**Product:** a small cube satellite that receives ships' AIS messages from low orbit

**Who needs it and why**
- A coastal authority wants to see ship traffic far beyond the reach of its shore stations.

**Volume and price**
- Two craft a year.
- Hardware for at most EUR 200,000 a craft, launch excluded.

**Fits into**
- An ejector that touches only four rails, 10 mm square and 220 mm long, 200 x 200 mm over their outer corners. End play is up to 2 mm.
- Free room outside the 200 mm cube: 550 mm beyond one rail end, 140 mm on every other side.
- Ground test plug: 9-way Micro-D to MIL-DTL-83513.

**Must do**
- Receive AIS at 162 MHz all round the orbit, with satellite-navigation position and time.
- Take UHF commands (400 to 450 MHz) in any attitude; send data at 2.26 GHz, circularly polarised.
- Turn 90 degrees about any axis, rest to rest, in 20 s. No propellant.
- Supply 9.4 W on average in sunlight with cells at 28 °C, on a 3.6 V bus; carry the whole load with cells at 60 °C.
- Survive the loss of one battery.
- Stay dead in the ejector, behind two independent breaks.

**Limits**
- 7.5 kg ready to fly with the AIS receiver. Payload bay rated for 2 kg, receiver included.
- Launch: 10 g on any axis, random vibration, no natural frequency under 90 Hz.
- Orbit near 600 km: vacuum, about 36 minutes of shadow a turn. Inner structure down to -15 °C; batteries never under 0 °C.
- A battery can be changed with one panel off.

**The maker**
- A small spacecraft firm with a general machine shop, printers, sheet-metal work, electronics assembly and a clean room. Suppliers nearby mould, cast, forge, extrude, grind, wind, weld and plate.

The designer's answer:

## What the brief fixes

The ejector fixes the cube and rails. The other cases are:

- **Launch:** 2 kg of payload at 10 g is 2 x 98 = 196 N.
- **Turning:** the body has 6.5 x 0.2² / 6 = 0.043 kg m². The long antenna adds about 0.010, so I use 0.06.
- **AIS:** a quarter wave at 162 MHz is 463 mm, which fits the free 550 mm.
- **Cold:** batteries must sit at least 15 K above the structure.

## Four choices that shape the cube

| Question | Chosen | Alternative | Why it loses |
|---|---|---|---|
| Frame | Two milled trays, each with two rails | Four loose rails on bolted plates | Every rail distance then depends on joints |
| Sunlight | Cells on all six faces | Four pairs on one face, aimed at the sun | 4 x 4.6 V x 0.45 A x 0.865 = 7.2 W, under 9.4 |
| AIS antenna | Fixed 22 mm tube | Fixed 10 mm solid rod | About 33 Hz |
| Turning | Three wheels, unloaded by coils | Coils alone | About 7 µN m: nearly 4 minutes for 90 degrees |

Unfolding wings or antennas would work too. The ejector's free room makes them unnecessary, and the price aim rules out their hinges, latches and release tests.

## Two trays across a payload bay

The trays face each other across an 80 mm bay. One holds wheels and batteries, the other radios and computers. Each has 4 mm walls, 180 mm square outside, and a 5 mm floor. Because two rails come from one block, only the gauge across the bay depends on assembly. A dowelled payload support, cross tie and pole bracket set it.

The support's shelf is 4 mm thick. At mid-span its windows leave 36 mm of width. Taken as a simple beam, 196 x 80 / 4 = 3,920 N mm over 36 x 4² / 6 = 96 mm³ gives 41 MPa, far below the 276 MPa yield of 6061-T6.

Six 2 mm panels close the cube. Their ribs bring the depth to 6 mm, and a ring of ribs locates the coils.

## Power through the shadow

There are 21 pairs of cells. A tumbling cube shows the sun a quarter of its surface on average: 21 x 4.6 x 0.45 / 4 = 10.9 W, or 9.4 W after 13.5% of losses. About 63% of the orbit is sunlit, which gives 5.9 W against loads of 4.7 W, with satellite navigation on in passes only. With cells at 60 °C it is 5.3 W.

Two 5.3 Ah cells each have their own charger. Shadow takes 4.7 W x 0.6 h = 2.8 Wh; one cell holds 3.7 x 5.3 = 19.6 Wh.

Each cell sits in a laminate seat on four small feet. Heat loss is estimated at 0.05 W/K, so a 1.5 W heater lifts the cell nearly 30 K.

## Wheels that turn 0.06 kg m²

All three wheels are alike, 50 x 50 x 40 mm, without gears. We make them from turned and milled parts, which serves the price aim better than three bought flight units.

- **Torque:** 2 mN m gives 0.033 rad/s², so 90 degrees takes 2 x √(1.57 / 0.033) = 14 s and 0.014 N m s.
- **Motor:** at 4 mN m/A this takes 0.5 A. At 0.02 N m s, 0.5 x 3.3 Ω plus 1.6 V of back-EMF is about 3.2 V, or 3.4 V with an allowance for the driver, inside the 3.6 V bus.
- **Rotor:** the steel rim, 48 mm outside and 39.5 inside, gives about 40,000 g mm². Web and magnets bring it past 51,000, which stores 0.03 N m s at 5,600 rpm.
- **Bearings:** two size 693 hybrids, preloaded with 15 N. The 0.147 kg rotor pulls 14.4 N at 10 g. Beyond that a stop catches it after 0.05 mm.
- **Fitting:** the lower bearing, 8 mm across, passes 9 mm holes in stator and board on its way to its seat.

A coil of 610 turns, 136 mm mean side and 0.0206 A gives 0.23 A m². In a field of 30 µT it removes 0.01 N m s in about 24 minutes. One coil stands square to each axis.

## Antennas that never unfold

The pole is a 480 mm tube with a 0.9 mm wall. As a plain cantilever of 466 mm it rings at 97 Hz; its 120 mm root sleeve should raise that to about 105 Hz. A laminate cup insulates it from the collar, which is screwed through the front panel into the pole bracket.

Four whips on the body's diagonals take commands, through a phasing splitter. Their 2 mm rods stand 115 mm free of their plugs: with 127 mm they would ring near 86 Hz, under the 90 allowed, and 86 x (127 / 115)² = 105 Hz. Two patches on opposite faces send data. In laminate of permittivity 3.0, half a wave at 2.26 GHz is 38.3 mm; the radiators measure 38.3 x 37.7. A boom carries the magnetometer 101 mm above the top panel, away from magnets and coils.

## Dead until released

A sprung rod in each of two rail ends works a microswitch. The switches feed two transistors in series. Full stroke is 3 mm, and the first 0.6 mm opens the switch. With 2 mm of end play, 1 mm of stroke remains, so 0.4 mm is spare. The rail stops the rod, so the switch doesn't bear the rod's spring. An arming plug in the test port goes in after loading and flies.

## Making two a year

At this volume a mould or die would be written off on a handful of parts, so the price aim selects cutting from stock.

| Pieces | Material | Process and what it asks |
|---|---|---|
| Trays | 6061-T6 | Milled, left bare; 6.5 mm corner radii for deep pockets |
| Panels, support, tie, bracket, cases, boom, whip bases, battery holders, rate block | 6061-T6 | Milled, anodised |
| Collar, plugs | 6061-T6 | Turned |
| Pole, sleeve | 6061-T6 tube | Sawn and drilled |
| Lids | 6061-T6 | Laser-cut, flat; the boom's also countersunk |
| Wheel frames, bridges, magnet cages | 6061-T6 | Milled |
| Rotors, shafts | Stainless 420 | Turned; shafts hardened and ground |
| Stators | Acetal | Turned, then slotted |
| Rods, strikers, spring cups | Stainless 303 | Turned |
| Whips | Stainless spring steel 301 | Cut from straight rod |
| Battery seats, pole insulator | Phenolic laminate | Milled; turned |
| Cell films | PET | Laser-cut |
| Coil clamps, battery pads, patch radiators | Acetal, foam, copper | Laser-cut |
| Rod springs, switch nut plates | Stainless 304 | Coiled; cut and tapped |
| Circuit boards | FR4; for the patches a low-loss, ceramic-filled PTFE laminate of permittivity 3.0 | Etched and assembled |

We buy cells, batteries, bearings, magnets, coils, sun sensors, navigation receiver, connectors and screws.

## Leads and order of assembly

Leads run in bonded clips along tray walls and bay sides, with 50 ohm coaxial cable to the antennas. Each kind of lead has its own number of ways.

1. Build the receiver on its support, then both trays; join them with support, tie and bracket.
2. Fit bottom and top panels with the whip bases, then the front and the pole.
3. Fit the splitter, then the left and rear panels on the loops of their leads.
4. Plug in the batteries and close the right panel.
5. Screw on the whips. Load the ejector, then fit the arming plug.

Four screws hold each battery pack, and the right panel alone uncovers both.

## Check against the brief

| Target | Verdict |
|---|---|
| Two a year | Met: no dedicated moulds or dies |
| Rails | Met: 10 square, 220 long, 200 x 200 over corners |
| Free room | Met: pole 480 mm of 550; boom 124 and whips at most 83 of 140 |
| Test plug | Met: 9-way Micro-D in the top panel |
| AIS, position and time | Receiver and navigation set fitted; reception to be tested |
| UHF and 2.26 GHz links | Coverage and polarisation to be tested |
| 90 degrees in 20 s, no propellant | Met by calculation: 14 s |
| 9.4 W in sunlight, 3.6 V | Calculated at 9.4 W, without margin, so not shown: losses and the shading by pole and boom must be measured, and any excess over 13.5% needs stronger cells |
| Whole load at 60 °C | Missed by estimate with navigation on all round the orbit: at least 4.7 - 0.4 + 1.1 = 5.4 W against 5.3. It needs a thriftier set, or fixes in passes only (4.7 W) if the drift between them works out small enough |
| Loss of one battery | Met: the other holds 19.6 Wh for a 2.8 Wh shadow |
| Dead in the ejector | Met by calculation: two breaks, 0.4 mm spare; each switch's setting to be tested |
| 7.5 kg | Met: 6.5 kg |
| 2 kg bay | Shelf at 41 MPa under a vertical load; sideways loads and whole bay to be tested |
| 10 g | Rotor preload 15 N against 14.4, with a stop behind it; whole craft to be tested |
| Random vibration | To be tested |
| Nothing under 90 Hz | By calculation whips 105 Hz, if the plugs' PTFE holds them stiffly, and pole about 105 Hz; both to be tested. The loaded bay and the boom on its panel are still to be worked out |
| Batteries over 0 °C | Held at 5 °C; at -15 °C structure the heaters could reach over 10 °C by estimate; to be tested |
| Battery change | Met: right panel only |
| EUR 200,000 | Not costed, so suppliers' prices must be added up before release; served by fixed antennas, body cells, our own wheels and cutting from stock |

Trade-offs I accept:

- The whips are shorter than a quarter wave, so each needs a matching network, and some UHF range may be lost. Whether commands still get through stays open until the link budget is worked out.
- Three front-panel screws cut into cell edges, which calls for notched cells.
- Plugs of one kind, such as the six panel leads, still interchange, so each needs a label with its socket's name, which isn't in the model yet.
- Phenolic laminate, PET and the silicone battery pads need an outgassing test.
- At a steady -15 °C, holding both batteries at 5 °C takes 2.0 W. That raises the load to 5.2 W of the 5.9 W.

design.py (build123d, millimetres) builds the pieces and their assembly, and ends with product, the parts list, where each made piece names the folder of its shop programs. Its other words: bodies: what moves as one, the first standing still; joins: how the copies of a body hold; joints: a tree, each at 0 in the pose drawn; stops: copies that meet at the end of a range; followers: pushed along until they touch; springs: their two ends; cables: drawn only; order: each copy with the way it comes from, and how far; show: about six seconds of the product at work; stands: false if it is held, hung or bolted down; yearly: how many are made in a year; spec: the ratings, loads, sizes and flows of such a product; drives: what moves each axis; tools: tool points with their payload; balances: it walks, flies, swims or balances. Part 1 of 3:

FILE: design.py
"""A 200 mm cube that listens to ships from orbit.

Two milled trays carry the rails and the equipment and face each other across the payload bay. Six ribbed
panels with solar cells close the cube, and three reaction wheels turn it. The monopole points along -y, the boom along +z.
"""
import math
from collections import defaultdict, namedtuple
from functools import cache

from build123d import *


# ---------------------------------------------------------------- sizes

# Threads: pitch, clearance hole, and the heads of the screws. Each screw is set with thread-locking compound
JACK_THREAD, SMA = 2.18, 6.35  # 2-56 UNC, 1/4-36 UNS
PITCH = {2: 0.4, 2.5: 0.45, 3: 0.5, JACK_THREAD: 0.454, SMA: 0.706}
CLEARANCE = {2: 2.4, 2.5: 2.9, 3: 3.4}
CAP_HEAD = {2.5: (4.5, 2), 3: (5.5, 2.5)}  # across, key
PAN_HEAD = {2: (4, 1.6), 2.5: (5, 2.1)}  # across, high
SUNK_HEAD = 2.24  # times the thread
LEAD_IN, GLUE_PLAY, DRILL_POINT = 0.3, 0.05, 140

# Body
HALF = 100
CENTRE_HEIGHT = 183
SKIN = 2
SEAM = 0.1
RAIL, RAIL_LENGTH, RAIL_BEVEL = 10, 220, 1
INNER = HALF - SKIN
SCREW_LINE, SCREW_DEPTH = 94, 7

# Trays: x along the rails, y up the body, z from the bay outward
BAY = 80
TRAY_DEPTH = INNER - BAY / 2
TRAY_OUTSIDE, TRAY_WALL, TRAY_FLOOR, TRAY_RIM, TRAY_RADIUS = 180, 4, 5, 8, 6.5
TRAY_POST, TRAY_BOSS = 11, 10
WALL_WINDOW, WALL_WINDOW_AT, WALL_WINDOW_RADIUS = (64, 24), (39, 23), 5.5
HARNESS_SLOT, HARNESS_SLOT_Y = (166, 18), 74
TIE_SCREWS, TIE_DOWELS, TIE_Y, DOWEL = (-60, 0, 60), (-30, 30), -82, (3, 10)

# Across the bay, on the trays' walls: the pole's bracket in front, the splitter behind, and on top a tie that sets the upper rails' gauge
BRACE_LENGTH, BRACE_SPAN, BRACE_SCREWS, BRACE_DOWEL = 106, 96, 36, (3, 8)
CROSS_TIE, CROSS_TIE_SCREWS = (BRACE_LENGTH, 24, 3), 16
BRACKET_FLANGE, BRACKET_BODY = (BRACE_LENGTH, 48, 4), (BAY - 1, 48, 16)

# Panels: u and v lie in the face, z points outward
END_SCREWS = [(SCREW_LINE, 30), (SCREW_LINE, 86.5), (47, SCREW_LINE)]  # one quarter of the front and the rear
SIDE_SCREWS = (-81, 0, 81)
DECK_SCREW_MIDDLE, DECK_SCREW_FRONT, LUG_SCREW = 86, 78, (0, -SCREW_LINE)
RIB_DEPTH, RIB, RIB_RING, RIB_RING_RADIUS, RIB_FILLET = 6, 3, 127, 10, 3.2
BOSS_DEPTH, BOSS = 7.5, 6
LUG = (14, 10, 10)
SUN_BODY, SUN_BODY_AT, SUN_NOSE = (12, 8, 5.3), -1.2, 3  # the sun sensor's nose ends flush in the skin
SUN_SENSOR = {"front": (0, -42), "rear": (0, -42), "top": (0, -42), "bottom": (0, -42), "left": (35, 0), "right": (35, 0)}

# Solar cells, in pairs on a film: u, v and the turn of each pair
CELL, CELL_CORNER, CELL_GAP = (40, 69, 0.5), 3, 2
FILM, FILM_CORNER = (90, 70, 0.25), 2
CONTACT, COVER_GLASS, TAB = 0.8, 0.2, 0.1  # along the gap a cell bares its front contact above and its back contact below
SERIES_TAB, PLUS_TAB, MINUS_TAB = (-2, 33), (-12.5, -3), (-33, -15.5)  # from and to along the gap
TAB_ON_CELL, TAB_IN_GAP = 1.7, 0.6  # how far a tab reaches from the gap's middle
NOTCH, NOTCH_AT = 6, (9, 33)
LEAD_AT, LEAD_BUSH, LEAD_HOLE = -14, 4, 2.5
SIDE_PAIRS = [(u, v, 0 if v > 0 else 180) for v in (50, -50) for u in (-45.5, 45.5)]
DECK_PAIRS = [(-48, -42.5, 90), (48, -42.5, -90), (-42, 43.5, 0)]
REAR_PAIRS = [(u, v, 90 if u < 0 else -90) for v in (-46, 46) for u in (-52, 52)]
PAIRS = {"front": [(-38, 61, 0), (-61, -39, 90), (61, -39, -90)], "left": SIDE_PAIRS, "bottom": DECK_PAIRS,
         "right": SIDE_PAIRS, "top": DECK_PAIRS, "rear": REAR_PAIRS}

# Patches. On laminate of permittivity 3.0 the radiator's mean side resonates at 2.26 GHz; the two sides differ by a bandwidth
# and the probe stands on the diagonal, which makes the wave circular
PATCH, PATCH_AT, RADIATOR = (55, 55, 1.6), (55, 36.5), (38.3, 37.7, 0.3)
PATCH_FEED, PATCH_HOLE = (-6, -6), 8
GPS_PATCH, GPS_PATCH_AT = (25, 25, 4), (0, -18)

# Test port: Micro-D socket of 9 ways to MIL-DTL-83513, behind the top panel, which the ejector leaves free for the boom
PORT_AT, PORT_FLANGE, PORT_SCREWS, PORT_BACK, PORT_PLAY = (15.5, 45), (19.9, 7.8, 2.4), 14.35, 8, 0.3
PORT_SHELL, PORT_MOUTH, PORT_RADIUS, JACKPOST_HEX = (10.16, 6.35, 4.7), (8.5, 4.7), 1.8, 3.18
ARMING_PLAY, ARMING_CAP, JACKSCREW_HEAD, JACKSCREW_LENGTH = 0.1, 3, 2, 4.2  # the arming plug, which flies in the port

# Magnetorquers: 610 turns of 0.2 wire, 175 ohm, 0.23 A m2 at 3.6 V
COIL_PANELS = ("left", "rear", "bottom")
COIL_INSIDE, COIL_WIDTH = RIB_RING + 1, 8
CLAMP, CLAMP_SCREW, CLAMP_BOSS = (15, 8, 1.5), 59, 8

# Monopole: a thin tube with a sleeve in its root, bonded with its stem into the collar, which is screwed through the panel to the bracket.
# Its first mode is at 105 Hz
POLE, POLE_LENGTH = 22, 480
FLANGE, FLANGE_HEIGHT, FLANGE_SCREWS = 50, 3, 39
HUB, HUB_HEIGHT, HUB_FLAT = 28, 14, 13.6
HUB_SCREW_HEIGHT, HUB_SCREW_TURN = 7, 70
POLE_WALL, SLEEVE, SLEEVE_WALL, SLEEVE_LENGTH = 0.9, 20, 2, 120
SPIGOT, CUP, CUP_DEPTH, STEM_HOLE = 24, 25, 19, 18
PLUG_LENGTH, STEM, STEM_LENGTH, TIP_PLUG_LENGTH, VENT = 30, 12, 26, 3, 2
COLLAR_BOSS, LUG_SHEET, LUG_REACH, LUG_WASHER = 54, 0.5, 9, (7, 3.2, 0.5)

# Whips, on the body's diagonals. With 115 free of their plugs they ring at 105 Hz
WHIP, WHIP_REACH = 2, 133
WHIP_FOOT, WHIP_FOOT_AT, WHIP_SCREW = (20, 20, 2.5), (78, 89), 6
WHIP_RISE = math.degrees(math.atan(1 / math.sqrt(2)))
WHIP_AXIS_HEIGHT, WHIP_SEAT, WHIP_WEDGE, WHIP_WEDGE_TOP = 5.5, 3, 10, 5
BARREL_HEX, BARREL_BODY, BARREL_NOSE, BARREL_LENGTH = 8, 10, 6, 15
SMA_STUD, SMA_FLANGE, SMA_FRONT, SMA_GAP, SMA_CORE, WHIP_ROOT = 7, 2, 5, 0.5, 5.65, 9  # the barrel is an SMA plug on its jack
WHIP_LEAD_HOLE, WHIP_LEAD_AT = 6.5, 6.5

# Boom
BOOM_AT, BOOM_HEIGHT = (0, -82), 124
BOOM_FOOT, BOOM_STEM, BOOM_HEAD, BOOM_FILLET = (20, 30, 4), (12, 11), (12, 24, 46), 2.2
BOOM_BORE, BOOM_BORE_AT, BOOM_POCKET, BOOM_LID, BOOM_LEDGE, GROMMET = 7.5, -0.6, (20, 34), 2, 6, 2.5
BOOM_SCREWS = [(x, y) for x in (-7, 7) for y in (-10, 10)]
BOOM_LID_SCREWS, MAGNETOMETER_BOARD, MAGNETOMETER_SCREWS = (17, 40), (18, 31, 1), 13.5

# Reaction wheel: z is the spin axis, the base at z = 0. The rotor stores 0.03 N m s at 5600 rpm. Six coils of 35 turns in star
# give 4 mN m an ampere and 3.3 ohm between leads, so 2 mN m at 0.02 N m s takes 0.5 A and 3.4 V
WHEEL, WHEEL_HEIGHT, WHEEL_POST, WHEEL_SCREWS = 50, 40, 7, 43
WHEEL_BASE, WHEEL_REGISTER, WHEEL_FILLET = 3.5, 53, 6
WHEEL_LEDGE, WHEEL_LEDGE_INSIDE, WHEEL_BOARD_SCREWS = 8, 35, 29
WHEEL_BOARD, WHEEL_BOARD_CORNER, WHEEL_BOARD_HOLE = (46, 46, 1.2), 10.5, 9  # the rotor's lower bearing passes through stator and board to its seat
BRIDGE, BRIDGE_STEP, BRIDGE_BOSS, BRIDGE_BOSS_Z, BRIDGE_HOLES = 3, 0.8, 18, 34, 13
BEARING_BORE, BEARING, BEARING_WIDTH, BEARING_INNER, BEARING_OUTER = 3, 8, 4, 4.4, 4.7  # size 693
BEARING_LAND, SHIELD_RECESS = 7.2, 0.15  # the outer ring's face begins outside its shield
BEARINGS_Z, BEARING_BOSS, BEARING_RELIEF = (3.5, 34), 10.6, 5.6
# A wave spring of three turns presses a cup's rim on the outer ring, and holds the rotor to 10 g; then the cup's spigot stops it, at the lift that the shim sets
PRELOAD_SPRING, ROTOR_LIFT, SHIM = (7.7, 6.1, 1.7), 0.05, 0.2
SPRING_CUP, SPRING_CUP_DISC, SPRING_CUP_RIM, SPRING_CUP_SPIGOT = BEARING - 0.04, 0.5, (7.3, 0.3), 4.8
ROTOR, ROTOR_BORE, ROTOR_CONE, ROTOR_RECESS = 48, 39.5, 21, 19
ROTOR_Z, ROTOR_CEILING, ROTOR_RIM_TOP, ROTOR_RECESS_Z, ROTOR_TOP = 12, 30.5, 31.5, 33.5, 35
SHAFT, SHAFT_BODY, SHAFT_SHOULDER, SHAFT_PRESS = 4, 6, 0.5, 0.03
POLES, MAGNET, MAGNET_WIDTH, MAGNET_LENGTH = 4, 2.75, 10, 16
CAGE_BORE, CAGE_RING, CAGE_FINGERS, CAGE_PLAY = 34.5, 2, 6, 0.04
TRIM, TRIM_HOLES, TRIM_RADII = 2, 12, (21.9, 12)  # in rim and ceiling; the balancing machine says which are drilled deeper, for grade G1
STATOR, STATOR_NECK, STATOR_BORE, STATOR_HEIGHT, STATOR_FOOT = 32, 27, 21, 19, 5
SLOTS, SLOT, TEETH_Z, END_TURNS = 6, 5, (5, 16.5), 2.2
HALL_RADIUS, HALL_ANGLES, HALL_HOLE, HALL_HEIGHT = 8, (210, 270, 330), 4.5, 12
STATOR_SCREW_RADIUS, STATOR_SCREW_ANGLES = 7.5, (10, 170)

# Equipment in the wheel tray
WHEEL_SEAT, WHEEL_SEAT_Y, WHEEL_SEAT_Z = (166, 73), 46.5, 2.5
WHEEL_ROW, WHEEL_X_AT, WHEEL_Y_BASE, WHEEL_Z_AT = 38, -7, -36, 53
BATTERIES = [(-52, -36), (6, -36)]
BATTERY, BATTERY_EDGE, TERMINAL_CAP = (48, 65, 19), 4, (38, 3, 9)  # cell size MP 174865; an insulating cap covers the terminals and their fuse on one end face
HEATER, HEATER_Y, THERMISTOR, THERMISTOR_Y = (40, 46, 0.3), 7, (3, 5, 1), -24
# The cell is bonded into its seat on 13 cm2 and shut in by the seat's rim; the holder's screws clamp the seat to the tray.
# Only four feet and those screws lead heat away: 0.05 W/K, so the heater lifts the cell 28 K over the tray
SEAT_FOOT, SEAT_FLOOR, SEAT_HEIGHT, SEAT_PLAY, SEAT_WINDOW, SEAT_RELIEF = 1, 3, 8, 0.2, (28, 45), 2.2
PAD, PAD_Y, PAD_SQUEEZE, PAD_RECESS = (30, 20, 5), 1.5, 1.5, 1
HOLDER_PLAY, HOLDER_WALL, HOLDER_ROOF, HOLDER_POST, HOLDER_POST_RISE, HOLDER_SCREWS = 0.5, 2.5, 2.5, 7, 2, (30, 77)
BATTERY_LEADS = {"plus": -5, "heater": -1.9, "thermistor": 1.3, "minus": 5}  # x; they loop up through notches in holder and regulator to one plug
LEAD_NOTCH, LEAD_LOOP_Y, LEAD_LOOP_Z = (16, 6), -40, 42
REGULATOR_BOARD, REGULATOR_SOCKET, CELL_SOCKET = (46, 84, 1.6), (0, 23.5), (0, -30)
RATE_AT, RATE_BLOCK, RATE_BOARD, RATE_SCREWS, RATE_SOCKET, SPACER = (52, -45), 24, (22, 22, 1.6), 15, (0, 6), (4, 2)

# Equipment in the computer tray
BOARD = 1.6
STANDOFF, STANDOFF_HEX, STANDOFF_STUD = 8, 4.5, 5
POWER_BOARD, POWER_BOARD_Y = (166, 85, BOARD), 41
COMPUTERS, COMPUTER_BOARD, COMPUTER_Y, COMPUTER_SCREWS, STACK_PLUG_Y = 3, (100, 56, BOARD), 38, (90, 46), -21
POWER_PROPS = [(-20, 15), (20, 15), (0, 61), (-76, 61), (76, 61)]
HARNESS_ROWS = (80.5, 70)
BAY_SOCKETS = {  # on the power board's underside, 6 or more apart: kind, x, row
    "battery 1": ("battery", 67, 0), "battery 2": ("battery", 44, 0), "wheel Y": ("wheel", 24, 0), "wheel X": ("wheel", 7, 0), "wheel Z": ("wheel", -7, 0),
    "rate X": ("sensor", -21, 0), "right": ("panel", -39, 0), "rate Y": ("sensor", -57, 0), "rate Z": ("sensor", -71, 0),
    "magnetometer": ("sensor", 76, 1), "bottom": ("panel", 58, 1), "top": ("panel", 37, 1), "AIS": ("unit", 0, 1), "front": ("panel", -22, 1),
    "rear": ("panel", -44, 1), "port": ("port", -65, 1)}
RADIOS, RADIO_Y = {"UHF": -57, "S-band": 0, "GPS": 57}, -41
TRAY_SOCKETS = {**{name: ("unit", x, 5) for name, x in RADIOS.items()}, "left": ("panel", 20, 5), "upper switch": ("switch", -70, 46), "lower switch": ("switch", -70, 24)}
RADIO_CASE, RADIO_POCKET, RADIO_FLOOR, RADIO_LEDGE, RADIO_SCREWS, LID = (52, 72, 10), (47, 56), 2.5, (8, 5.5), (44, 64), 2
RADIO_BOARD, RADIO_BOARD_SCREWS, RADIO_SOCKET = (45, 54, BOARD), (38, 47), (0, 22)
RADIO_COAX = {"UHF": [(-12, -22)], "S-band": [(-12, -22), (12, -22)], "GPS": [(12, -22)]}
GPS_CARD, GPS_SCREWS = (46, 71, BOARD), (39, 64)

# Separation switches, in the rear ends of the computer tray's rails. The striker's neck runs in a hole of the rail, which stops the rod at both
# ends and bears its spring's 5 N in flight. Each switch is shifted in the wall's wide holes until the striker holds its plunger 0.15 past the click,
# clear of its case. The first 0.6 of the stroke opens it, so the craft may rattle 2 mm in the ejector and stay off
ROD_Y, ROD_BORE, ROD_BORE_DEPTH, ROD, ROD_LENGTH, STROKE, OVERTRAVEL = 94.2, 5.5, 64.5, 5.3, 57.5, 3, 0.5
STRIKER, STRIKER_LENGTH, STRIKER_NECK, STRIKER_AT = 7.2, 12, (4, 4.5), 50  # tray wall and panel keep it from swinging
STRIKER_HOLE, STRIKER_SLOT = STRIKER_NECK[0] + STROKE + OVERTRAVEL, (STRIKER_NECK[0] + 0.05, 1)  # the slot in the rod takes the blow off the screw
ROD_SPRING = dict(wire=0.55, outer=5, active_coils=7, free_length=14, fitted_length=ROD_BORE_DEPTH + STROKE - ROD_LENGTH)
SWITCH, SWITCH_DROP, SWITCH_SCREWS, SWITCH_SCREW_AT = (12.8, 5.8, 6.5), 12, 6.5, 5  # Omron D2F
SWITCH_GAP, SWITCH_HOLE, NUT_PLATE = 0.3, 3.2, (12, 6, 2)
BUTTON, BUTTON_AT, BUTTON_OUT = (1.2, 2.9, 3), 2, 0.6

# Payload: x along the rails, the shelf's top at z = 0
SHELF_Z, SHELF, SHELF_FLANGE, SHELF_WINDOW = -65, (144, BAY, 4), (6, 22), (54, 44)
AIS_CASE, AIS_WALL, AIS_HEADROOM = (142, 76), 6, 8.5
AIS_BOARD, AIS_BOARD_SCREWS, AIS_STACK_Y = (124, 58, BOARD), (112, 46), -22
AIS_HEIGHT = AIS_WALL + 3 * (STANDOFF + BOARD) + AIS_HEADROOM
AIS_FEET = (134, 62)
AIS_LID_SCREWS = [(a * x, b * y) for x, y in ((57, 34.5), (19, 34.5)) for a in (-1, 1) for b in (-1, 1)]
AIS_SOCKET, AIS_COAX = (10, 0), (-48, 20)
SHIELD, SHIELD_WALL, SHIELDS = (29.4, 18.5, 7), 0.2, [(-28, 17), (3.5, 17), (35, 17), (35, -6)]  # Laird BMI-S-209: a can for each stage of the receiver

# Small boards and connectors
PANEL_BOARD, PANEL_BOARD_SCREWS, PANEL_SOCKET = (36, 22, BOARD), 30, (0, 4)
STRING_PADS, COIL_PAD = [(x, y) for y in (8.5, -8.5) for x in (12, -12)], (0, -8.5)
SPLITTER_BOARD, SPLITTER_COAX = (BRACE_LENGTH, 46, BOARD), (50, 32)
SOCKET_PITCH, SOCKET_WIDTH, SOCKET_HEIGHT, PLUG_TOP = 1.25, 3.4, 3.6, 5.8  # Hirose DF13
WAYS = {"switch": 2, "wheel": 4, "sensor": 5, "unit": 8, "port": 9, "panel": 10, "cell": 11, "battery": 12}  # no plug fits a socket of another kind
COAX_BODY, COAX_HEIGHT, COAX_AXIS, COAX_TAIL, COAX_STRAIGHT = 3.5, 4.5, 7.5, 6.75, 12.5  # MMCX
STACK_SOCKET, STACK_TONGUE = (24.4, 4.4, 6), (23, 2.6, 3.5)
PLUG_OPENING, COAX_OPENING = (15, 7), 7
CLIP, CLIP_BORE, CLIP_AXIS = (4.4, 5, 3.9), 3, 2.5

# ---------------------------------------------------------------- common features

UP = (Align.CENTER, Align.CENTER, Align.MIN)
DOWN = (Align.CENTER, Align.CENTER, Align.MAX)
FLIP = Rot(Y=180)


def frame(origin, z_dir, x_dir=None):
    return Plane(origin=origin, x_dir=x_dir, z_dir=z_dir).location


def corners(width, length):
    return [(x * width / 2, y * length / 2) for x in (-1, 1) for y in (-1, 1)]


def pair(distance):
    return [(-distance / 2, 0), (distance / 2, 0)]


def quarters(points):
    return [(a * x, b * y) for x, y in points for a in (-1, 1) for b in (-1, 1)]


def polar(radius, angles):
    return [Rot(Z=angle) * Pos(radius, 0) for angle in angles]


def at(points, z=0):
    """Places that look up, on the level z."""
    return [Pos(x, y, z) for x, y in points]


def under(points, z=0):
    """Places that look down, on the level z."""
    return [place * FLIP for place in at(points, z)]


def drilled(places, d, depth):
    with Locations(*places):
        Cylinder(d / 2, depth, align=DOWN, mode=Mode.SUBTRACT)


def tapped(places, size, depth):
    """A blind thread, with the tap drill's run-out below it."""
    drilled(places, size, depth)
    drilled(places, size - PITCH[size], depth + 2 * PITCH[size])


def countersunk(places, size, depth):
    drilled(places, CLEARANCE[size], depth)
    with Locations(*places):
        Cone(0, SUNK_HEAD * size / 2, SUNK_HEAD * size / 2, align=DOWN, mode=Mode.SUBTRACT)


def seated(places, d, depth):
    """A bore for a fit, with a lead-in at its mouth."""
    drilled(places, d, depth)
    with Locations(*places):
        Cone(d / 2 - LEAD_IN, d / 2 + LEAD_IN, 2 * LEAD_IN, align=DOWN, mode=Mode.SUBTRACT)


def round_inside_corners(radius):
    """In a sketch: the radius that an end mill leaves."""
    offset(amount=radius)
    offset(amount=-radius)


def turned(profile):
    """Revolves a closed list of (radius, z) about z."""
    with BuildSketch(Plane.XZ) as section:
        Polygon(*profile, align=None)
    revolve(section.sketch, Axis.Z)


def plate(size, radius):
    with BuildSketch() as outline:
        RectangleRounded(*size[:2], radius)
    extrude(outline.sketch, size[2])


def hexagon(across, start, end):
    with BuildSketch(Plane.XY.offset(start)) as outline:
        RegularPolygon(across / 2, 6, major_radius=False)
    extrude(outline.sketch, end - start)


def pocket(places, size, radius, depth):
    with BuildSketch(*places) as outline:
        RectangleRounded(*size[:2], radius)
    extrude(outline.sketch, -depth, mode=Mode.SUBTRACT)


# ---------------------------------------------------------------- frames of the sub-assemblies

BODY = Pos(0, 0, CENTRE_HEIGHT)
PANELS = {name: BODY * frame(Vector(out) * HALF, out, u) for name, out, u in [
    ("front", (0, -1, 0), (1, 0, 0)), ("rear", (0, 1, 0), (-1, 0, 0)), ("left", (-1, 0, 0), (0, -1, 0)),
    ("right", (1, 0, 0), (0, 1, 0)), ("top", (0, 0, 1), (1, 0, 0)), ("bottom", (0, 0, -1), (-1, 0, 0))]}
COMPUTER_TRAY, WHEEL_TRAY = (PANELS[side] * Pos(0, 0, BAY / 2 - HALF) for side in ("left", "right"))
PAYLOAD = BODY * Pos(0, 0, SHELF_Z) * Rot(Z=90)
BOOM = PANELS["top"] * Pos(BOOM_AT)
ON_WALLS = {name: place * Pos(0, 0, TRAY_OUTSIDE / 2 - HALF) for name, place in PANELS.items()}  # behind each panel, where the trays' walls lie
SPLITTER = ON_WALLS["rear"] * Pos(0, 0, BOARD) * FLIP
WHEELS = {  # in the wheel tray: one stands on its base, two lie on a side
    "X": frame((WHEEL_X_AT, WHEEL_ROW, WHEEL_SEAT_Z), (0, 0, 1), (0, 1, 0)),
    "Y": frame((WHEEL_Y_BASE, WHEEL_ROW, WHEEL_SEAT_Z + WHEEL / 2), (-1, 0, 0), (0, 1, 0)),
    "Z": frame((WHEEL_Z_AT, WHEEL_ROW + WHEEL / 2, WHEEL_SEAT_Z + WHEEL / 2), (0, -1, 0), (-1, 0, 0))}
WHEEL_MOUNTS = [(WHEEL_X_AT + x, WHEEL_ROW + y) for x, y in corners(WHEEL_SCREWS, WHEEL_SCREWS)]
WHEEL_MOUNTS += [(WHEEL_Y_BASE - WHEEL_HEIGHT / 2, WHEEL_ROW + x) for x, _ in pair(WHEEL_SCREWS)]
WHEEL_MOUNTS += [(WHEEL_Z_AT + x, WHEEL_ROW + (WHEEL - WHEEL_HEIGHT) / 2) for x, _ in pair(WHEEL_SCREWS)]
BATTERY_MOUNTS = [(u + x, v + y) for u, v in BATTERIES for x, y in corners(*HOLDER_SCREWS)]
RATE_MOUNTS = [(RATE_AT[0] + x, RATE_AT[1]) for x, _ in pair(RATE_SCREWS)]
RATE_FACES = {"X": Pos(0, 0, RATE_BLOCK), "Y": frame((RATE_BLOCK / 2, 0, RATE_BLOCK / 2), (1, 0, 0), (0, 1, 0)),
              "Z": frame((0, RATE_BLOCK / 2, RATE_BLOCK / 2), (0, 1, 0), (0, 0, 1))}
STACK_POSTS = [(x, COMPUTER_Y + y) for x, y in corners(*COMPUTER_SCREWS)]
RADIO_MOUNTS = [(u + x, RADIO_Y + y) for name, u in RADIOS.items() for x, y in corners(*(GPS_SCREWS if name == "GPS" else RADIO_SCREWS))]
RODS = {name: frame((-RAIL_LENGTH / 2, side * ROD_Y, TRAY_DEPTH + SKIN - RAIL / 2), (-1, 0, 0), (0, 0, -1)) for name, side in (("upper", 1), ("lower", -1))}
WHIP_SCREWS = [(WHIP_FOOT_AT[0] + step, WHIP_FOOT_AT[1] - step) for step in (-WHIP_SCREW, WHIP_SCREW)]
WHIP_AXIS = Pos(0, 0, WHIP_AXIS_HEIGHT) * Rot(Y=90 - WHIP_RISE) * Pos(0, 0, WHIP_SEAT)  # on the base's seat
CLAMPS = polar(CLAMP_SCREW, range(0, 360, 90))
HUB_SCREWS = [place * Pos(0, 0, HUB_SCREW_HEIGHT) * Rot(Y=90) for place in polar(HUB_FLAT, range(0, 360, 90))]
FLANGE_ANGLES = range(45, 360, 90)
COLLAR = Rot(Z=HUB_SCREW_TURN)
FEED_LUG = Pos(0, 0, -STEM_LENGTH) * COLLAR.inverse() * Rot(X=180)  # both lugs in the collar's frame, their tabs side by side
EARTH_LUG = Pos((STEM_HOLE + HUB) / 4, 0, -SPIGOT) * Rot(Z=-110) * Rot(X=180)
BOOM_FACE = frame((BOOM_HEAD[0] / 2 - BOOM_LID, 0, BOOM_HEIGHT - BOOM_HEAD[2] / 2), (1, 0, 0), (0, 1, 0))  # where the lid lies
BATTERY_PLACE, BATTERY_TOP = Pos(0, TERMINAL_CAP[1] / 2, SEAT_FLOOR), SEAT_FLOOR + BATTERY[2]
CAP_PLACE = Pos(0, -BATTERY[1] / 2, BATTERY[2] - BATTERY_EDGE - TERMINAL_CAP[2] / 2) * Rot(X=90)  # on the cell; z points out of its end
HOLDER_INSIDE = (BATTERY[0] + 2 * HOLDER_PLAY, BATTERY[1] + TERMINAL_CAP[1] + 2 * HOLDER_PLAY)
HOLDER_ROOM = BATTERY_TOP + HEATER[2] + PAD[2] - PAD_SQUEEZE - PAD_RECESS
HOLDER_HEIGHT = HOLDER_ROOM + HOLDER_ROOF + HOLDER_POST_RISE


def panel_screws(name):
    if name in ("front", "rear"):
        return quarters(END_SCREWS)
    if name in ("left", "right"):
        return [(u, v) for u in (-SCREW_LINE, SCREW_LINE) for v in SIDE_SCREWS]
    return pair(2 * DECK_SCREW_MIDDLE) + [(u, -SCREW_LINE) for u, _ in pair(2 * DECK_SCREW_FRONT)]


def pair_places(name):
    return [Pos(u, v) * Rot(Z=turn) for u, v, turn in PAIRS[name]]


def switch_place(name):
    """In the computer tray: the switch lies on the wall beside its rod, the button toward the rod's striker."""
    side = 1 if name == "upper" else -1
    rod = RODS[name].position
    return frame((rod.X + STRIKER_AT - STRIKER / 2 - SWITCH_GAP, side * (TRAY_OUTSIDE + SWITCH[1]) / 2, rod.Z - SWITCH_DROP), (1, 0, 0), (0, 0, 1))


def switch_screws(name):
    side = 1 if name == "upper" else -1
    middle = switch_place(name).position
    return [frame((middle.X - SWITCH_SCREW_AT, side * TRAY_OUTSIDE / 2, middle.Z + z), (0, side, 0)) for z, _ in pair(SWITCH_SCREWS)]


# ---------------------------------------------------------------- structure

def tray(rear):
    """The cage with two rails that both trays share; rear is the sign of x at the whips' end."""
    rim = TRAY_DEPTH - TRAY_RIM
    level = lambda u: u - BAY / 2
    with BuildPart() as part:
        with BuildSketch():
            Rectangle(TRAY_OUTSIDE, TRAY_OUTSIDE)
            with GridLocations(2 * INNER - TRAY_POST, 2 * INNER - TRAY_POST, 2, 2):
                Rectangle(TRAY_POST, TRAY_POST)
            round_inside_corners(TRAY_RADIUS)
        extrude(amount=rim)
        with BuildSketch(Plane.XY.offset(rim - TRAY_BOSS)):
            Rectangle(TRAY_OUTSIDE, TRAY_OUTSIDE)
            Rectangle(TRAY_BOSS, 2 * INNER)
            reach = INNER - WHIP_SCREWS[1][1] + TRAY_BOSS / 2
            with GridLocations(2 * INNER - reach, 2 * INNER - TRAY_POST, 2, 2):
                Rectangle(reach, TRAY_POST)
            round_inside_corners(TRAY_RADIUS)
        extrude(amount=TRAY_BOSS)
        with Locations((0, 0, rim)):
            Box(2 * INNER, 2 * INNER, TRAY_RIM, align=UP)
            with GridLocations(0, 2 * HALF - RAIL, 1, 2):
                Box(RAIL_LENGTH, RAIL, RAIL, align=UP)
        ends = [edge for edge in part.edges() if abs(edge.center().X) > RAIL_LENGTH / 2 - 0.01]
        running = [edge for edge in part.edges().filter_by(Axis.X).group_by(Axis.Z)[-1] if abs(edge.center().Y) > INNER]
        chamfer(ends + running, RAIL_BEVEL)
        pocket([Pos(0, 0, TRAY_DEPTH)], [TRAY_OUTSIDE - 2 * TRAY_WALL] * 2, TRAY_RADIUS, TRAY_DEPTH - TRAY_FLOOR)
        for turn in range(0, 360, 90):
            wall = Rot(Z=turn) * frame((0, -TRAY_OUTSIDE / 2, WALL_WINDOW_AT[1]), (0, -1, 0), (1, 0, 0))
            pocket([wall * place for place in at(pair(2 * WALL_WINDOW_AT[0]))], WALL_WINDOW, WALL_WINDOW_RADIUS, TRAY_WALL)
        pocket([Pos(0, HARNESS_SLOT_Y, TRAY_FLOOR)], HARNESS_SLOT, TRAY_RADIUS, TRAY_FLOOR)
        # threads for the panels
        drilled(at(panel_screws("left"), TRAY_DEPTH), 2.5, TRAY_RIM)
        tapped([frame((end * INNER, side * v, level(u)), (end, 0, 0)) for u, v in END_SCREWS for end in (-1, 1) for side in (-1, 1)], 2.5, SCREW_DEPTH)
        deck = [(DECK_SCREW_MIDDLE, 0), (DECK_SCREW_FRONT, -SCREW_LINE), *WHIP_SCREWS]
        tapped([frame((rear * v, side * INNER, level(u)), (0, side, 0)) for u, v in deck for side in (-1, 1)], 2.5, SCREW_DEPTH)
        # screws and dowels of the payload support
        drilled(under([(x, TIE_Y) for x in TIE_SCREWS]), CLEARANCE[3], TRAY_FLOOR)
        seated(under([(x, TIE_Y) for x in TIE_DOWELS]), DOWEL[0] + 0.03, TRAY_FLOOR)
        # and of bracket, splitter and cross tie
        front, back, top = (Rot(Z=turn) * frame((0, TRAY_OUTSIDE / 2, level(BRACE_SPAN / 2)), (0, 1, 0), (1, 0, 0)) for turn in (90 * rear, -90 * rear, 0))
        for wall, screws in ((front, BRACE_SCREWS), (back, BRACE_SCREWS), (top, CROSS_TIE_SCREWS)):
            drilled([wall * place for place in at(pair(screws))], 2.5, TRAY_WALL)
        seated([front, top], BRACE_DOWEL[0] + 0.03, TRAY_WALL)
    return part.part


@cache
def make_computer_tray():
    with BuildPart() as part:
        add(tray(-1))
        pocket(at([(x, RADIO_Y) for x in RADIOS.values()], TRAY_FLOOR), (28, 50), TRAY_RADIUS, TRAY_FLOOR)
        pocket(at([(x, COMPUTER_Y) for x in (-66, -22, 22, 66)], TRAY_FLOOR), (32, 34), TRAY_RADIUS, TRAY_FLOOR)
        drilled(under(STACK_POSTS + POWER_PROPS + RADIO_MOUNTS), 2.5, TRAY_FLOOR)
        for name, rod in RODS.items():
            seated([rod], ROD_BORE, ROD_BORE_DEPTH)
            with Locations(rod * Pos(0, 0, -STRIKER_AT - (STROKE + OVERTRAVEL) / 2) * Rot(Y=90)):
                Cylinder(STRIKER_HOLE / 2, RAIL / 2, align=UP, mode=Mode.SUBTRACT)
                Cone(0, STRIKER_HOLE / 2, STRIKER_HOLE / 2 * math.tan(math.radians(90 - DRILL_POINT / 2)), align=DOWN, mode=Mode.SUBTRACT)
            drilled(switch_screws(name), SWITCH_HOLE, TRAY_WALL)
    return part.part


@cache
def make_wheel_tray():
    with BuildPart() as part:
        add(tray(1))
        pocket([Pos(0, WHEEL_SEAT_Y, TRAY_FLOOR)], WHEEL_SEAT, TRAY_RADIUS, TRAY_FLOOR - WHEEL_SEAT_Z)
        pocket(at([(x, WHEEL_ROW) for x in (WHEEL_Y_BASE - WHEEL_HEIGHT / 2, WHEEL_X_AT, WHEEL_Z_AT)], TRAY_FLOOR), (28, 28), TRAY_RADIUS, TRAY_FLOOR)
        countersunk(under(WHEEL_MOUNTS + RATE_MOUNTS), 2.5, TRAY_FLOOR)
        drilled(under(BATTERY_MOUNTS), 3, TRAY_FLOOR)
    return part.part


@cache
def make_payload_support():
    with BuildPart() as part:
        Box(*SHELF, align=DOWN)
        with GridLocations(0, BAY - SHELF_FLANGE[0], 1, 2):
            Box(SHELF[0], *SHELF_FLANGE, align=DOWN)
        pocket(at(pair(SHELF_WINDOW[0] + 8)), SHELF_WINDOW, TRAY_RADIUS, SHELF[2])
        drilled(at(corners(*AIS_FEET)), CLEARANCE[2.5], SHELF[2])
        for side in (-1, 1):
            across = lambda xs: [frame((x, side * BAY / 2, TIE_Y - SHELF_Z), (0, side, 0)) for x in xs]
            drilled(across(TIE_SCREWS), 3, SHELF_FLANGE[0])
            seated(across(TIE_DOWELS), DOWEL[0] - 0.02, SHELF_FLANGE[0])
    return part.part


def brace(size, screws):
    """A plate that lies on a wall of each tray, with a dowel between two screws at either end."""
    plate(size, 3)
    countersunk(at(corners(BRACE_SPAN, screws), size[2]), 2.5, size[2])
    seated(at(pair(BRACE_SPAN), size[2]), BRACE_DOWEL[0] - 0.02, size[2])


@cache
def make_cross_tie():
    with BuildPart() as part:
        brace(CROSS_TIE, CROSS_TIE_SCREWS)
    return part.part


@cache
def make_pole_bracket():
    face = Pos(0, 0, BRACKET_FLANGE[2])  # the front panel's boss and ribs lie on it
    with BuildPart() as part:
        brace(BRACKET_FLANGE, BRACE_SCREWS)
        with Locations(face):
            Box(*BRACKET_BODY, align=DOWN)
        seated([face], HUB + 0.5, BRACKET_BODY[2])
        tapped([face * COLLAR * place for place in polar(FLANGE_SCREWS / 2, FLANGE_ANGLES)], 2.5, 8.5)
    return part.part


def panel(name):
    """A skin with a ring and a cross of ribs inside; the ring locates a coil."""
    sensor = Pos(SUN_SENSOR[name])
    board_screws = [sensor * place for place in at(pair(PANEL_BOARD_SCREWS))]
    with BuildPart() as part:
        with BuildSketch():
            if name in ("front", "rear"):
                Rectangle(2 * (HALF - SEAM), 2 * (HALF - SEAM))
                with GridLocations(2 * HALF, 2 * HALF, 2, 2):
                    RectangleRounded(2 * (RAIL + 2 * SEAM), 2 * (RAIL + 2 * SEAM), 0.5, mode=Mode.SUBTRACT)
            else:
                Rectangle(2 * (INNER - SEAM), 2 * (HALF - RAIL - SEAM), rotation=0 if name in ("left", "right") else 90)
        extrude(amount=-SKIN)
        with BuildSketch():
            RectangleRounded(RIB_RING, RIB_RING, RIB_RING_RADIUS)
            RectangleRounded(RIB_RING - 2 * RIB, RIB_RING - 2 * RIB, RIB_RING_RADIUS - RIB, mode=Mode.SUBTRACT)
            for turn in (45, 135):
                Rectangle((RIB_RING - 2 * RIB_RING_RADIUS) * math.sqrt(2) + 2 * RIB_RING_RADIUS - RIB, RIB, rotation=turn)
            with Locations(*CLAMPS):
                Circle(CLAMP_BOSS / 2)
            if name == "left":
                with Locations(board_screws[1]):
                    SlotCenterPoint((BOSS / 2, 0), (BOSS, 0), BOSS)
            if name == "front":
                Circle(COLLAR_BOSS / 2)
            round_inside_corners(RIB_FILLET)
        extrude(amount=-RIB_DEPTH)
        with Locations(*board_screws):
            Cylinder(BOSS / 2, BOSS_DEPTH, align=DOWN)
        drilled(at(panel_screws(name)), CLEARANCE[2.5], SKIN)
        drilled([place * Pos(0, LEAD_AT) for place in pair_places(name)], LEAD_BUSH + 0.1, SKIN)
        drilled([sensor], SUN_NOSE + 0.5, SKIN)
        tapped([place * Pos(0, 0, -BOSS_DEPTH) * FLIP for place in board_screws], 2, 5)
        if name in COIL_PANELS:
            tapped([place * Pos(0, 0, -RIB_DEPTH) * FLIP for place in CLAMPS], 2, 3.5)
        if name in ("top", "bottom"):
            drilled(at([(side * u, v) for u, v in WHIP_SCREWS for side in (-1, 1)]), CLEARANCE[2.5], SKIN)
            drilled(at([(side * (WHIP_FOOT_AT[0] - WHIP_LEAD_AT), WHIP_FOOT_AT[1] - WHIP_LEAD_AT) for side in (-1, 1)]), WHIP_LEAD_HOLE, SKIN)
            drilled([Pos(PATCH_AT) * Pos(PATCH_FEED)], PATCH_HOLE, SKIN)
    return part.part


@cache
def make_front_panel():
    with BuildPart() as part:
        add(panel("front"))
        with Locations((0, LUG[1] / 2 - INNER)):
            Box(*LUG, align=DOWN)
        drilled([frame((0, -INNER, SCREW_LINE - HALF), (0, -1, 0))], 2.5, LUG[1])
        drilled([Pos()], HUB + 0.05, RIB_DEPTH)
        drilled([COLLAR * place for place in polar(FLANGE_SCREWS / 2, FLANGE_ANGLES)], CLEARANCE[2.5], RIB_DEPTH)
    return part.part


@cache
def make_rear_panel():
    with BuildPart() as part:
        add(panel("rear"))
    return part.part


@cache
def make_side_panel():
    with BuildPart() as part:
        add(panel("left"))
    return part.part


@cache
def make_bottom_panel():
    with BuildPart() as part:
        add(panel("bottom"))
        drilled([Pos(LUG_SCREW)], CLEARANCE[2.5], SKIN)
    return part.part


@cache
def make_top_panel():
    with BuildPart() as part:
        add(panel("top"))
        drilled([Pos(BOOM_AT) * place for place in at(BOOM_SCREWS)], CLEARANCE[2.5], SKIN)
        drilled(at([BOOM_AT, GPS_PATCH_AT]), BOOM_BORE, SKIN)
        pocket([Pos(PORT_AT)], [size + PORT_PLAY for size in PORT_SHELL], PORT_RADIUS + PORT_PLAY / 2, SKIN)
        drilled([Pos(PORT_AT) * place for place in at(pair(PORT_SCREWS))], CLEARANCE[2], SKIN)
    return part.part


# ---------------------------------------------------------------- solar cells, patches and coils

def screw_notch(x, y):
    """In a sketch: the slot that lets a panel screw through the edge of a cell or film."""
    with Locations((x, y + math.copysign(NOTCH / 2, y))):
        SlotOverall(2 * NOTCH, NOTCH, rotation=90, mode=Mode.SUBTRACT)


@cache
def make_cell_film(notched=False):
    with BuildPart() as part:
        with BuildSketch():
            RectangleRounded(*FILM[:2], FILM_CORNER)
            with Locations((0, LEAD_AT)):
                Circle(LEAD_HOLE / 2, mode=Mode.SUBTRACT)
            for side in (-1, 1) if notched else ():
                screw_notch(side * NOTCH_AT[0], NOTCH_AT[1])
        extrude(amount=FILM[2])
    return part.part


def make_notched_film():
    return make_cell_film(True)


@cache
def make_solar_cell(notch=0):
    with BuildPart() as part:
        with BuildSketch() as outline:
            Rectangle(*CELL[:2])
            fillet(outline.vertices().group_by(Axis.X)[-1], CELL_CORNER)
            if notch:
                screw_notch(NOTCH_AT[0] - (CELL[0] + CELL_GAP) / 2, notch * NOTCH_AT[1])
        extrude(amount=CELL[2])
        with Locations(*[((CONTACT - CELL[0]) / 2, 0, z) for z in (TAB - COVER_GLASS, CELL[2] - COVER_GLASS)]):
            Box(CONTACT, CELL[1], COVER_GLASS, align=UP, mode=Mode.SUBTRACT)
    return part.part


@cache
def make_stepped_tab(span, start, end):
    """A ribbon from x = start on a cell's front contact down to x = end on the film; the step takes up their expansion."""
    front, step = CELL[2] - COVER_GLASS, math.copysign(TAB / 2, start)
    with BuildPart() as part:
        with BuildSketch(Plane.XZ.offset(-span[1])):
            Polygon((start, front), (start, front + TAB), (-step, front + TAB), (-step, TAB), (end, TAB), (end, 0), (step, 0), (step, front), align=None)
        extrude(amount=span[1] - span[0], dir=(0, -1, 0))
    return part.part


@cache
def make_plus_tab():
    with BuildPart() as part:
        with Locations((-TAB_ON_CELL, PLUS_TAB[0])):
            Box(TAB_ON_CELL + TAB_IN_GAP, PLUS_TAB[1] - PLUS_TAB[0], TAB, align=Align.MIN)
    return part.part


@cache
def make_sun_sensor():
    with BuildPart() as part:
        with Locations((0, SUN_BODY_AT)):
            Box(*SUN_BODY, align=UP)
        Cylinder(SUN_NOSE / 2, BOSS_DEPTH, align=UP)
    return part.part


@cache
def make_block(size):
    with BuildPart() as part:
        Box(*size, align=UP)
    return part.part


@cache
def make_ring(outside, inside, height):
    with BuildPart() as part:
        Cylinder(outside / 2, height, align=UP)
        Cylinder(inside / 2, height, align=UP, mode=Mode.SUBTRACT)
    return part.part


@cache
def make_patch_board():
    with BuildPart() as part:
        plate(PATCH, 1)
    return part.part


@cache
def make_patch_radiator():
    with BuildPart() as part:
        plate(RADIATOR, 0.5)
    return part.part


@cache
def make_gps_patch():
    with BuildPart() as part:
        plate(GPS_PATCH, 2)
        with Locations((0, 0, GPS_PATCH[2])):
            Box(GPS_PATCH[0] - 6, GPS_PATCH[1] - 6, 0.1, align=UP)
    return part.part


@cache
def make_coil():
    with BuildPart() as part:
        with BuildSketch():
            RectangleRounded(COIL_INSIDE + 2 * COIL_WIDTH, COIL_INSIDE + 2 * COIL_WIDTH, RIB_RING_RADIUS + COIL_WIDTH)
            RectangleRounded(COIL_INSIDE, COIL_INSIDE, RIB_RING_RADIUS, mode=Mode.SUBTRACT)
        extrude(amount=RIB_DEPTH - SKIN)
    return part.part


@cache
def make_coil_clamp():
    with BuildPart() as part:
        with BuildSketch():
            with Locations(((CLAMP[0] - CLAMP[1]) / 2, 0)):
                RectangleRounded(*CLAMP[:2], 2)
            Circle(CLEARANCE[2] / 2, mode=Mode.SUBTRACT)
        extrude(amount=CLAMP[2])
    return part.part


@cache
def make_test_port():
    with BuildPart() as part:
        plate(PORT_FLANGE, 1)
        with BuildSketch(Plane.XY.offset(-PORT_SHELL[2])):
            RectangleRounded(*PORT_SHELL[:2], PORT_RADIUS)
        extrude(amount=PORT_SHELL[2] + PORT_BACK)
        pocket(under([(0, 0)], -PORT_SHELL[2]), PORT_MOUTH, 1, PORT_SHELL[2])
        drilled(under(pair(PORT_SCREWS)), JACK_THREAD, PORT_FLANGE[2])
    return part.part


JACKPOST_HEIGHT, JACKPOST_STUD = PORT_SHELL[2] - SKIN, SKIN + PORT_FLANGE[2]  # its top is level with the shell's rim


@cache
def make_jackpost():
    with BuildPart() as part:
        hexagon(JACKPOST_HEX, 0, JACKPOST_HEIGHT)
        Cylinder(JACK_THREAD / 2, JACKPOST_STUD, align=DOWN)
        drilled([Pos(0, 0, JACKPOST_HEIGHT)], JACK_THREAD, JACKPOST_HEIGHT - 0.4)
    return part.part


@cache
def make_arming_plug():
    """Micro-D plug of 9 ways. Links under its potted cap close the first separation switch's circuit."""
    with BuildPart() as part:
        plate(PORT_FLANGE, 1)
        plate((*PORT_SHELL[:2], PORT_FLANGE[2] + ARMING_CAP), PORT_RADIUS)
        with BuildSketch():
            RectangleRounded(*[size - ARMING_PLAY for size in PORT_MOUTH], 1)
        extrude(amount=LEAD_IN - PORT_SHELL[2])
        chamfer(part.edges().group_by(Axis.Z)[0], LEAD_IN)
        drilled(at(pair(PORT_SCREWS), PORT_FLANGE[2]), CLEARANCE[2], PORT_FLANGE[2])
    return part.part


@cache
def make_jackscrew():
    with BuildPart() as part:
        Cylinder(JACKPOST_HEX / 2, JACKSCREW_HEAD, align=UP)
        Cylinder(JACK_THREAD / 2, JACKSCREW_LENGTH, align=DOWN)
        key_socket(JACKSCREW_HEAD, 1.6, JACKSCREW_HEAD / 2)
    return part.part


# ---------------------------------------------------------------- monopole

BREAK = 0.4
COLLAR_SPIGOT = [(HUB / 2 - BREAK, -SPIGOT), (HUB / 2, BREAK - SPIGOT), (HUB / 2, 0), (FLANGE / 2, 0)]
COLLAR_HUB = [(HUB / 2 - BREAK, HUB_HEIGHT), (HUB / 2, HUB_HEIGHT - BREAK), (HUB / 2, FLANGE_HEIGHT), (FLANGE / 2 - BREAK, FLANGE_HEIGHT), (FLANGE / 2, FLANGE_HEIGHT - BREAK), (FLANGE / 2, 0)]
COLLAR_BORE = [(CUP / 2 + LEAD_IN, HUB_HEIGHT), (CUP / 2, HUB_HEIGHT - LEAD_IN), (CUP / 2, -CUP_DEPTH), (STEM_HOLE / 2, -CUP_DEPTH), (STEM_HOLE / 2, -SPIGOT)]
CUP_OUTSIDE = [(CUP / 2 - GLUE_PLAY - 2 * BREAK, -CUP_DEPTH), (CUP / 2 - GLUE_PLAY, 2 * BREAK - CUP_DEPTH), (CUP / 2 - GLUE_PLAY, HUB_HEIGHT)]
CUP_BORE = [(POLE / 2 + GLUE_PLAY + LEAD_IN, HUB_HEIGHT), (POLE / 2 + GLUE_PLAY, HUB_HEIGHT - LEAD_IN), (POLE / 2 + GLUE_PLAY, 0), (STEM / 2 + GLUE_PLAY, 0), (STEM / 2 + GLUE_PLAY, -CUP_DEPTH)]
ROOT_RADIUS, TIP_RADIUS = SLEEVE / 2 - SLEEVE_WALL - GLUE_PLAY, POLE / 2 - POLE_WALL - GLUE_PLAY
STEM_PROFILE = [(STEM / 2 - BREAK, -STEM_LENGTH), (STEM / 2, BREAK - STEM_LENGTH), (STEM / 2, 0), (ROOT_RADIUS, 0)]
FEED_THREAD = 8.5


def plug_profile(radius, length):
    return [(radius - BREAK, length), (radius, length - BREAK), (radius, 0)]


@cache
def make_collar():
    with BuildPart() as part:
        turned(COLLAR_SPIGOT + COLLAR_HUB[-2::-1] + COLLAR_BORE)
        with Locations(*polar(HUB_FLAT + 1, range(0, 360, 90))), Locations((0, 0, FLANGE_HEIGHT)):
            Box(2, HUB / 2, HUB_HEIGHT, align=UP, mode=Mode.SUBTRACT)
        drilled(HUB_SCREWS, CLEARANCE[2.5], 3)
        countersunk([place * Pos(0, 0, FLANGE_HEIGHT) for place in polar(FLANGE_SCREWS / 2, FLANGE_ANGLES)], 2.5, FLANGE_HEIGHT)
        tapped([EARTH_LUG], 2, 3.2)
    return part.part


@cache
def make_pole_insulator():
    with BuildPart() as part:
        turned(CUP_OUTSIDE + CUP_BORE)
        drilled(HUB_SCREWS, CLEARANCE[2.5], 4)
    return part.part


@cache
def make_monopole():
    with BuildPart() as part:
        add(make_ring(POLE, POLE - 2 * POLE_WALL, POLE_LENGTH))
        drilled(HUB_SCREWS, CLEARANCE[2.5], 6)
    return part.part


@cache
def make_root_sleeve():
    with BuildPart() as part:
        add(make_ring(SLEEVE, SLEEVE - 2 * SLEEVE_WALL, SLEEVE_LENGTH))
        drilled(HUB_SCREWS, CLEARANCE[2.5], 7)
    return part.part

@cache
def make_root_plug():
    """Its stem carries the feed through the collar, so the lug is clamped metal to metal."""
    with BuildPart() as part:
        turned([(0, -STEM_LENGTH), (0, PLUG_LENGTH), *plug_profile(ROOT_RADIUS, PLUG_LENGTH), *STEM_PROFILE[-2::-1]])
        tapped([place * Pos(0, 0, ROOT_RADIUS - HUB_FLAT) for place in HUB_SCREWS], 2.5, 5.1)
        tapped([FEED_LUG], 3, FEED_THREAD)
    return part.part


@cache
def make_tip_plug():
    with BuildPart() as part:
        turned([(VENT / 2, 0), (VENT / 2, TIP_PLUG_LENGTH), *plug_profile(TIP_RADIUS, TIP_PLUG_LENGTH)])
    return part.part


@cache
def make_solder_lug(size):
    with BuildPart() as part:
        with BuildSketch():
            Circle(size + 0.25)
            Rectangle(LUG_REACH, 2.5, align=(Align.MIN, Align.CENTER))
            Circle(size / 2 + 0.1, mode=Mode.SUBTRACT)
        extrude(amount=LUG_SHEET)
    return part.part


# ---------------------------------------------------------------- whips and boom

WHIP_LENGTH = WHIP_REACH - WHIP_SEAT - WHIP_ROOT


@cache
def make_whip_base():
    """x runs outward along the panel's diagonal."""
    with BuildPart() as part:
        with BuildSketch(Plane.XZ):
            with Locations(Pos(0, WHIP_AXIS_HEIGHT) * Rot(Z=WHIP_RISE) * Pos(WHIP_SEAT, WHIP_WEDGE_TOP)):
                Rectangle(30, 20, align=(Align.MAX, Align.MAX))
        extrude(amount=WHIP_WEDGE / 2, both=True)
        with BuildSketch() as foot:
            RectangleRounded(*WHIP_FOOT[:2], 1.5, rotation=45)
        extrude(amount=20, mode=Mode.INTERSECT)
        extrude(foot.sketch, WHIP_FOOT[2])
        drilled(at([(0, side * WHIP_SCREW * math.sqrt(2)) for side in (-1, 1)], WHIP_FOOT[2]), CLEARANCE[2.5], WHIP_FOOT[2])
        drilled([WHIP_AXIS], SMA, SMA_STUD + 1.2)
        drilled([WHIP_AXIS], SMA_CORE, 20)
    return part.part


@cache
def make_whip_jack():
    with BuildPart() as part:
        hexagon(BARREL_HEX, 0, SMA_FLANGE)
        with Locations((0, 0, -SMA_STUD)):
            Cylinder(SMA / 2, SMA_STUD + SMA_FLANGE + SMA_FRONT, align=UP)
    return part.part


@cache
def make_whip_plug():
    with BuildPart() as part:
        hexagon(BARREL_HEX, SMA_FLANGE + SMA_GAP, BARREL_BODY)
        with Locations((0, 0, BARREL_BODY)):
            Cylinder(BARREL_NOSE / 2, BARREL_LENGTH - BARREL_BODY, align=UP)
        chamfer(part.edges().sort_by(Axis.Z)[-1], 0.6)
        drilled(under([(0, 0)], SMA_FLANGE), SMA, SMA_FRONT)
        drilled([Pos(0, 0, BARREL_LENGTH)], WHIP + GLUE_PLAY, BARREL_LENGTH - WHIP_ROOT)
    return part.part


@cache
def make_whip():
    with BuildPart() as part:
        Cylinder(WHIP / 2, WHIP_LENGTH, align=UP)
        chamfer(part.edges().filter_by(GeomType.CIRCLE), BREAK)
    return part.part


@cache
def make_boom():
    neck = BOOM_HEIGHT - BOOM_HEAD[2]
    depth = BOOM_HEAD[0] - 2 * BOOM_LID
    with BuildPart() as part:
        with BuildSketch(Plane.YZ):
            Rectangle(*BOOM_FOOT[1:], align=(Align.CENTER, Align.MIN))
            Rectangle(BOOM_STEM[1], neck, align=(Align.CENTER, Align.MIN))
            with Locations((0, neck)):
                Rectangle(*BOOM_HEAD[1:], align=(Align.CENTER, Align.MIN))
            round_inside_corners(BOOM_FILLET)
        extrude(amount=BOOM_STEM[0] / 2, both=True)
        Box(*BOOM_FOOT, align=UP)
        with Locations(BOOM_FACE):
            Box(*BOOM_HEAD[1:], BOOM_LID, align=UP, mode=Mode.SUBTRACT)
        pocket([BOOM_FACE], BOOM_POCKET, BOOM_FILLET, depth / 2)
        with BuildSketch(BOOM_FACE) as floor:
            RectangleRounded(*BOOM_POCKET, BOOM_FILLET)
            with GridLocations(BOOM_POCKET[0], 0, 2, 1):
                RectangleRounded(2 * BOOM_LEDGE, BOOM_LEDGE, 2, mode=Mode.SUBTRACT)
            fillet([v for v in floor.vertices() if abs(abs(v.Y) - BOOM_LEDGE / 2) < 0.01 and abs(v.X) > BOOM_POCKET[0] / 2 - 0.01], BOOM_FILLET)
        extrude(amount=-depth, mode=Mode.SUBTRACT)
        tapped([BOOM_FACE * place for place in at(corners(*BOOM_LID_SCREWS))], 2, 5)
        tapped([BOOM_FACE * place for place in at(pair(MAGNETOMETER_SCREWS), -depth / 2)], 2, 3.6)
        drilled(under([(BOOM_BORE_AT, 0)]), BOOM_BORE, neck + (BOOM_HEAD[2] - BOOM_POCKET[1]) / 2 + 1)
        drilled(under(BOOM_SCREWS), 2.5, BOOM_FOOT[2])
    return part.part


@cache
def make_boom_lid():
    with BuildPart() as part:
        Box(*BOOM_HEAD[1:], BOOM_LID, align=UP)
        countersunk(at(corners(*BOOM_LID_SCREWS), BOOM_LID), 2, BOOM_LID)
    return part.part


# ---------------------------------------------------------------- reaction wheel

ROTOR_OUTSIDE = [(ROTOR / 2 - BREAK, ROTOR_Z), (ROTOR / 2, ROTOR_Z + BREAK), (ROTOR / 2, ROTOR_RIM_TOP), (ROTOR_CONE / 2, ROTOR_TOP)]
ROTOR_DISH = [(ROTOR_RECESS / 2, ROTOR_TOP), (ROTOR_RECESS / 2, ROTOR_RECESS_Z), (SHAFT / 2, ROTOR_RECESS_Z)]
ROTOR_CUP = [(ROTOR_BORE / 2 + BREAK, ROTOR_Z), (ROTOR_BORE / 2, ROTOR_Z + BREAK), (ROTOR_BORE / 2, ROTOR_CEILING), (SHAFT / 2, ROTOR_CEILING)]
JOURNAL = BEARING_BORE + 0.004  # k5
BEARING_BOSS_TOP = BEARINGS_Z[0] + BEARING_WIDTH
SHAFT_STEPS = [  # diameter, from, to
    (JOURNAL, BEARINGS_Z[0], BEARING_BOSS_TOP), (SHAFT, BEARING_BOSS_TOP, BEARING_BOSS_TOP + SHAFT_SHOULDER),
    (SHAFT_BODY, BEARING_BOSS_TOP + SHAFT_SHOULDER, ROTOR_CEILING), (SHAFT + SHAFT_PRESS, ROTOR_CEILING, BEARINGS_Z[1]),
    (JOURNAL, BEARINGS_Z[1], BEARINGS_Z[1] + BEARING_WIDTH)]
BRIDGE_SEAT = BEARINGS_Z[1] + BEARING_WIDTH + SHIM
SPRING_CUP_HEIGHT, SPRING_CUP_FOOT = SPRING_CUP_DISC + SPRING_CUP_RIM[1], ROTOR_LIFT - PRELOAD_SPRING[2]  # from the face that the spring bears on
SPRING_FLOOR = BEARINGS_Z[0] - SPRING_CUP_HEIGHT - PRELOAD_SPRING[2]
WHEEL_VENT, BRIDGE_RELIEF = 1.5, 0.6
MAGNET_RADIUS, MAGNET_TOP = ROTOR_BORE / 2 - GLUE_PLAY, ROTOR_CEILING - CAGE_RING
MAGNET_PLACES = polar(0, range(0, 360, 360 // POLES))
STATOR_SCREWS = polar(STATOR_SCREW_RADIUS, STATOR_SCREW_ANGLES)
SLOT_ANGLES = range(30, 360, 360 // SLOTS)


def wheel_cross(arm):
    """The outline of base and bridge: two arms from post to post."""
    with BuildSketch() as cross:
        for turn in (45, 135):
            SlotCenterToCenter(WHEEL_SCREWS * math.sqrt(2), arm, rotation=turn)
        round_inside_corners(2 * WHEEL_FILLET)
    return cross.sketch
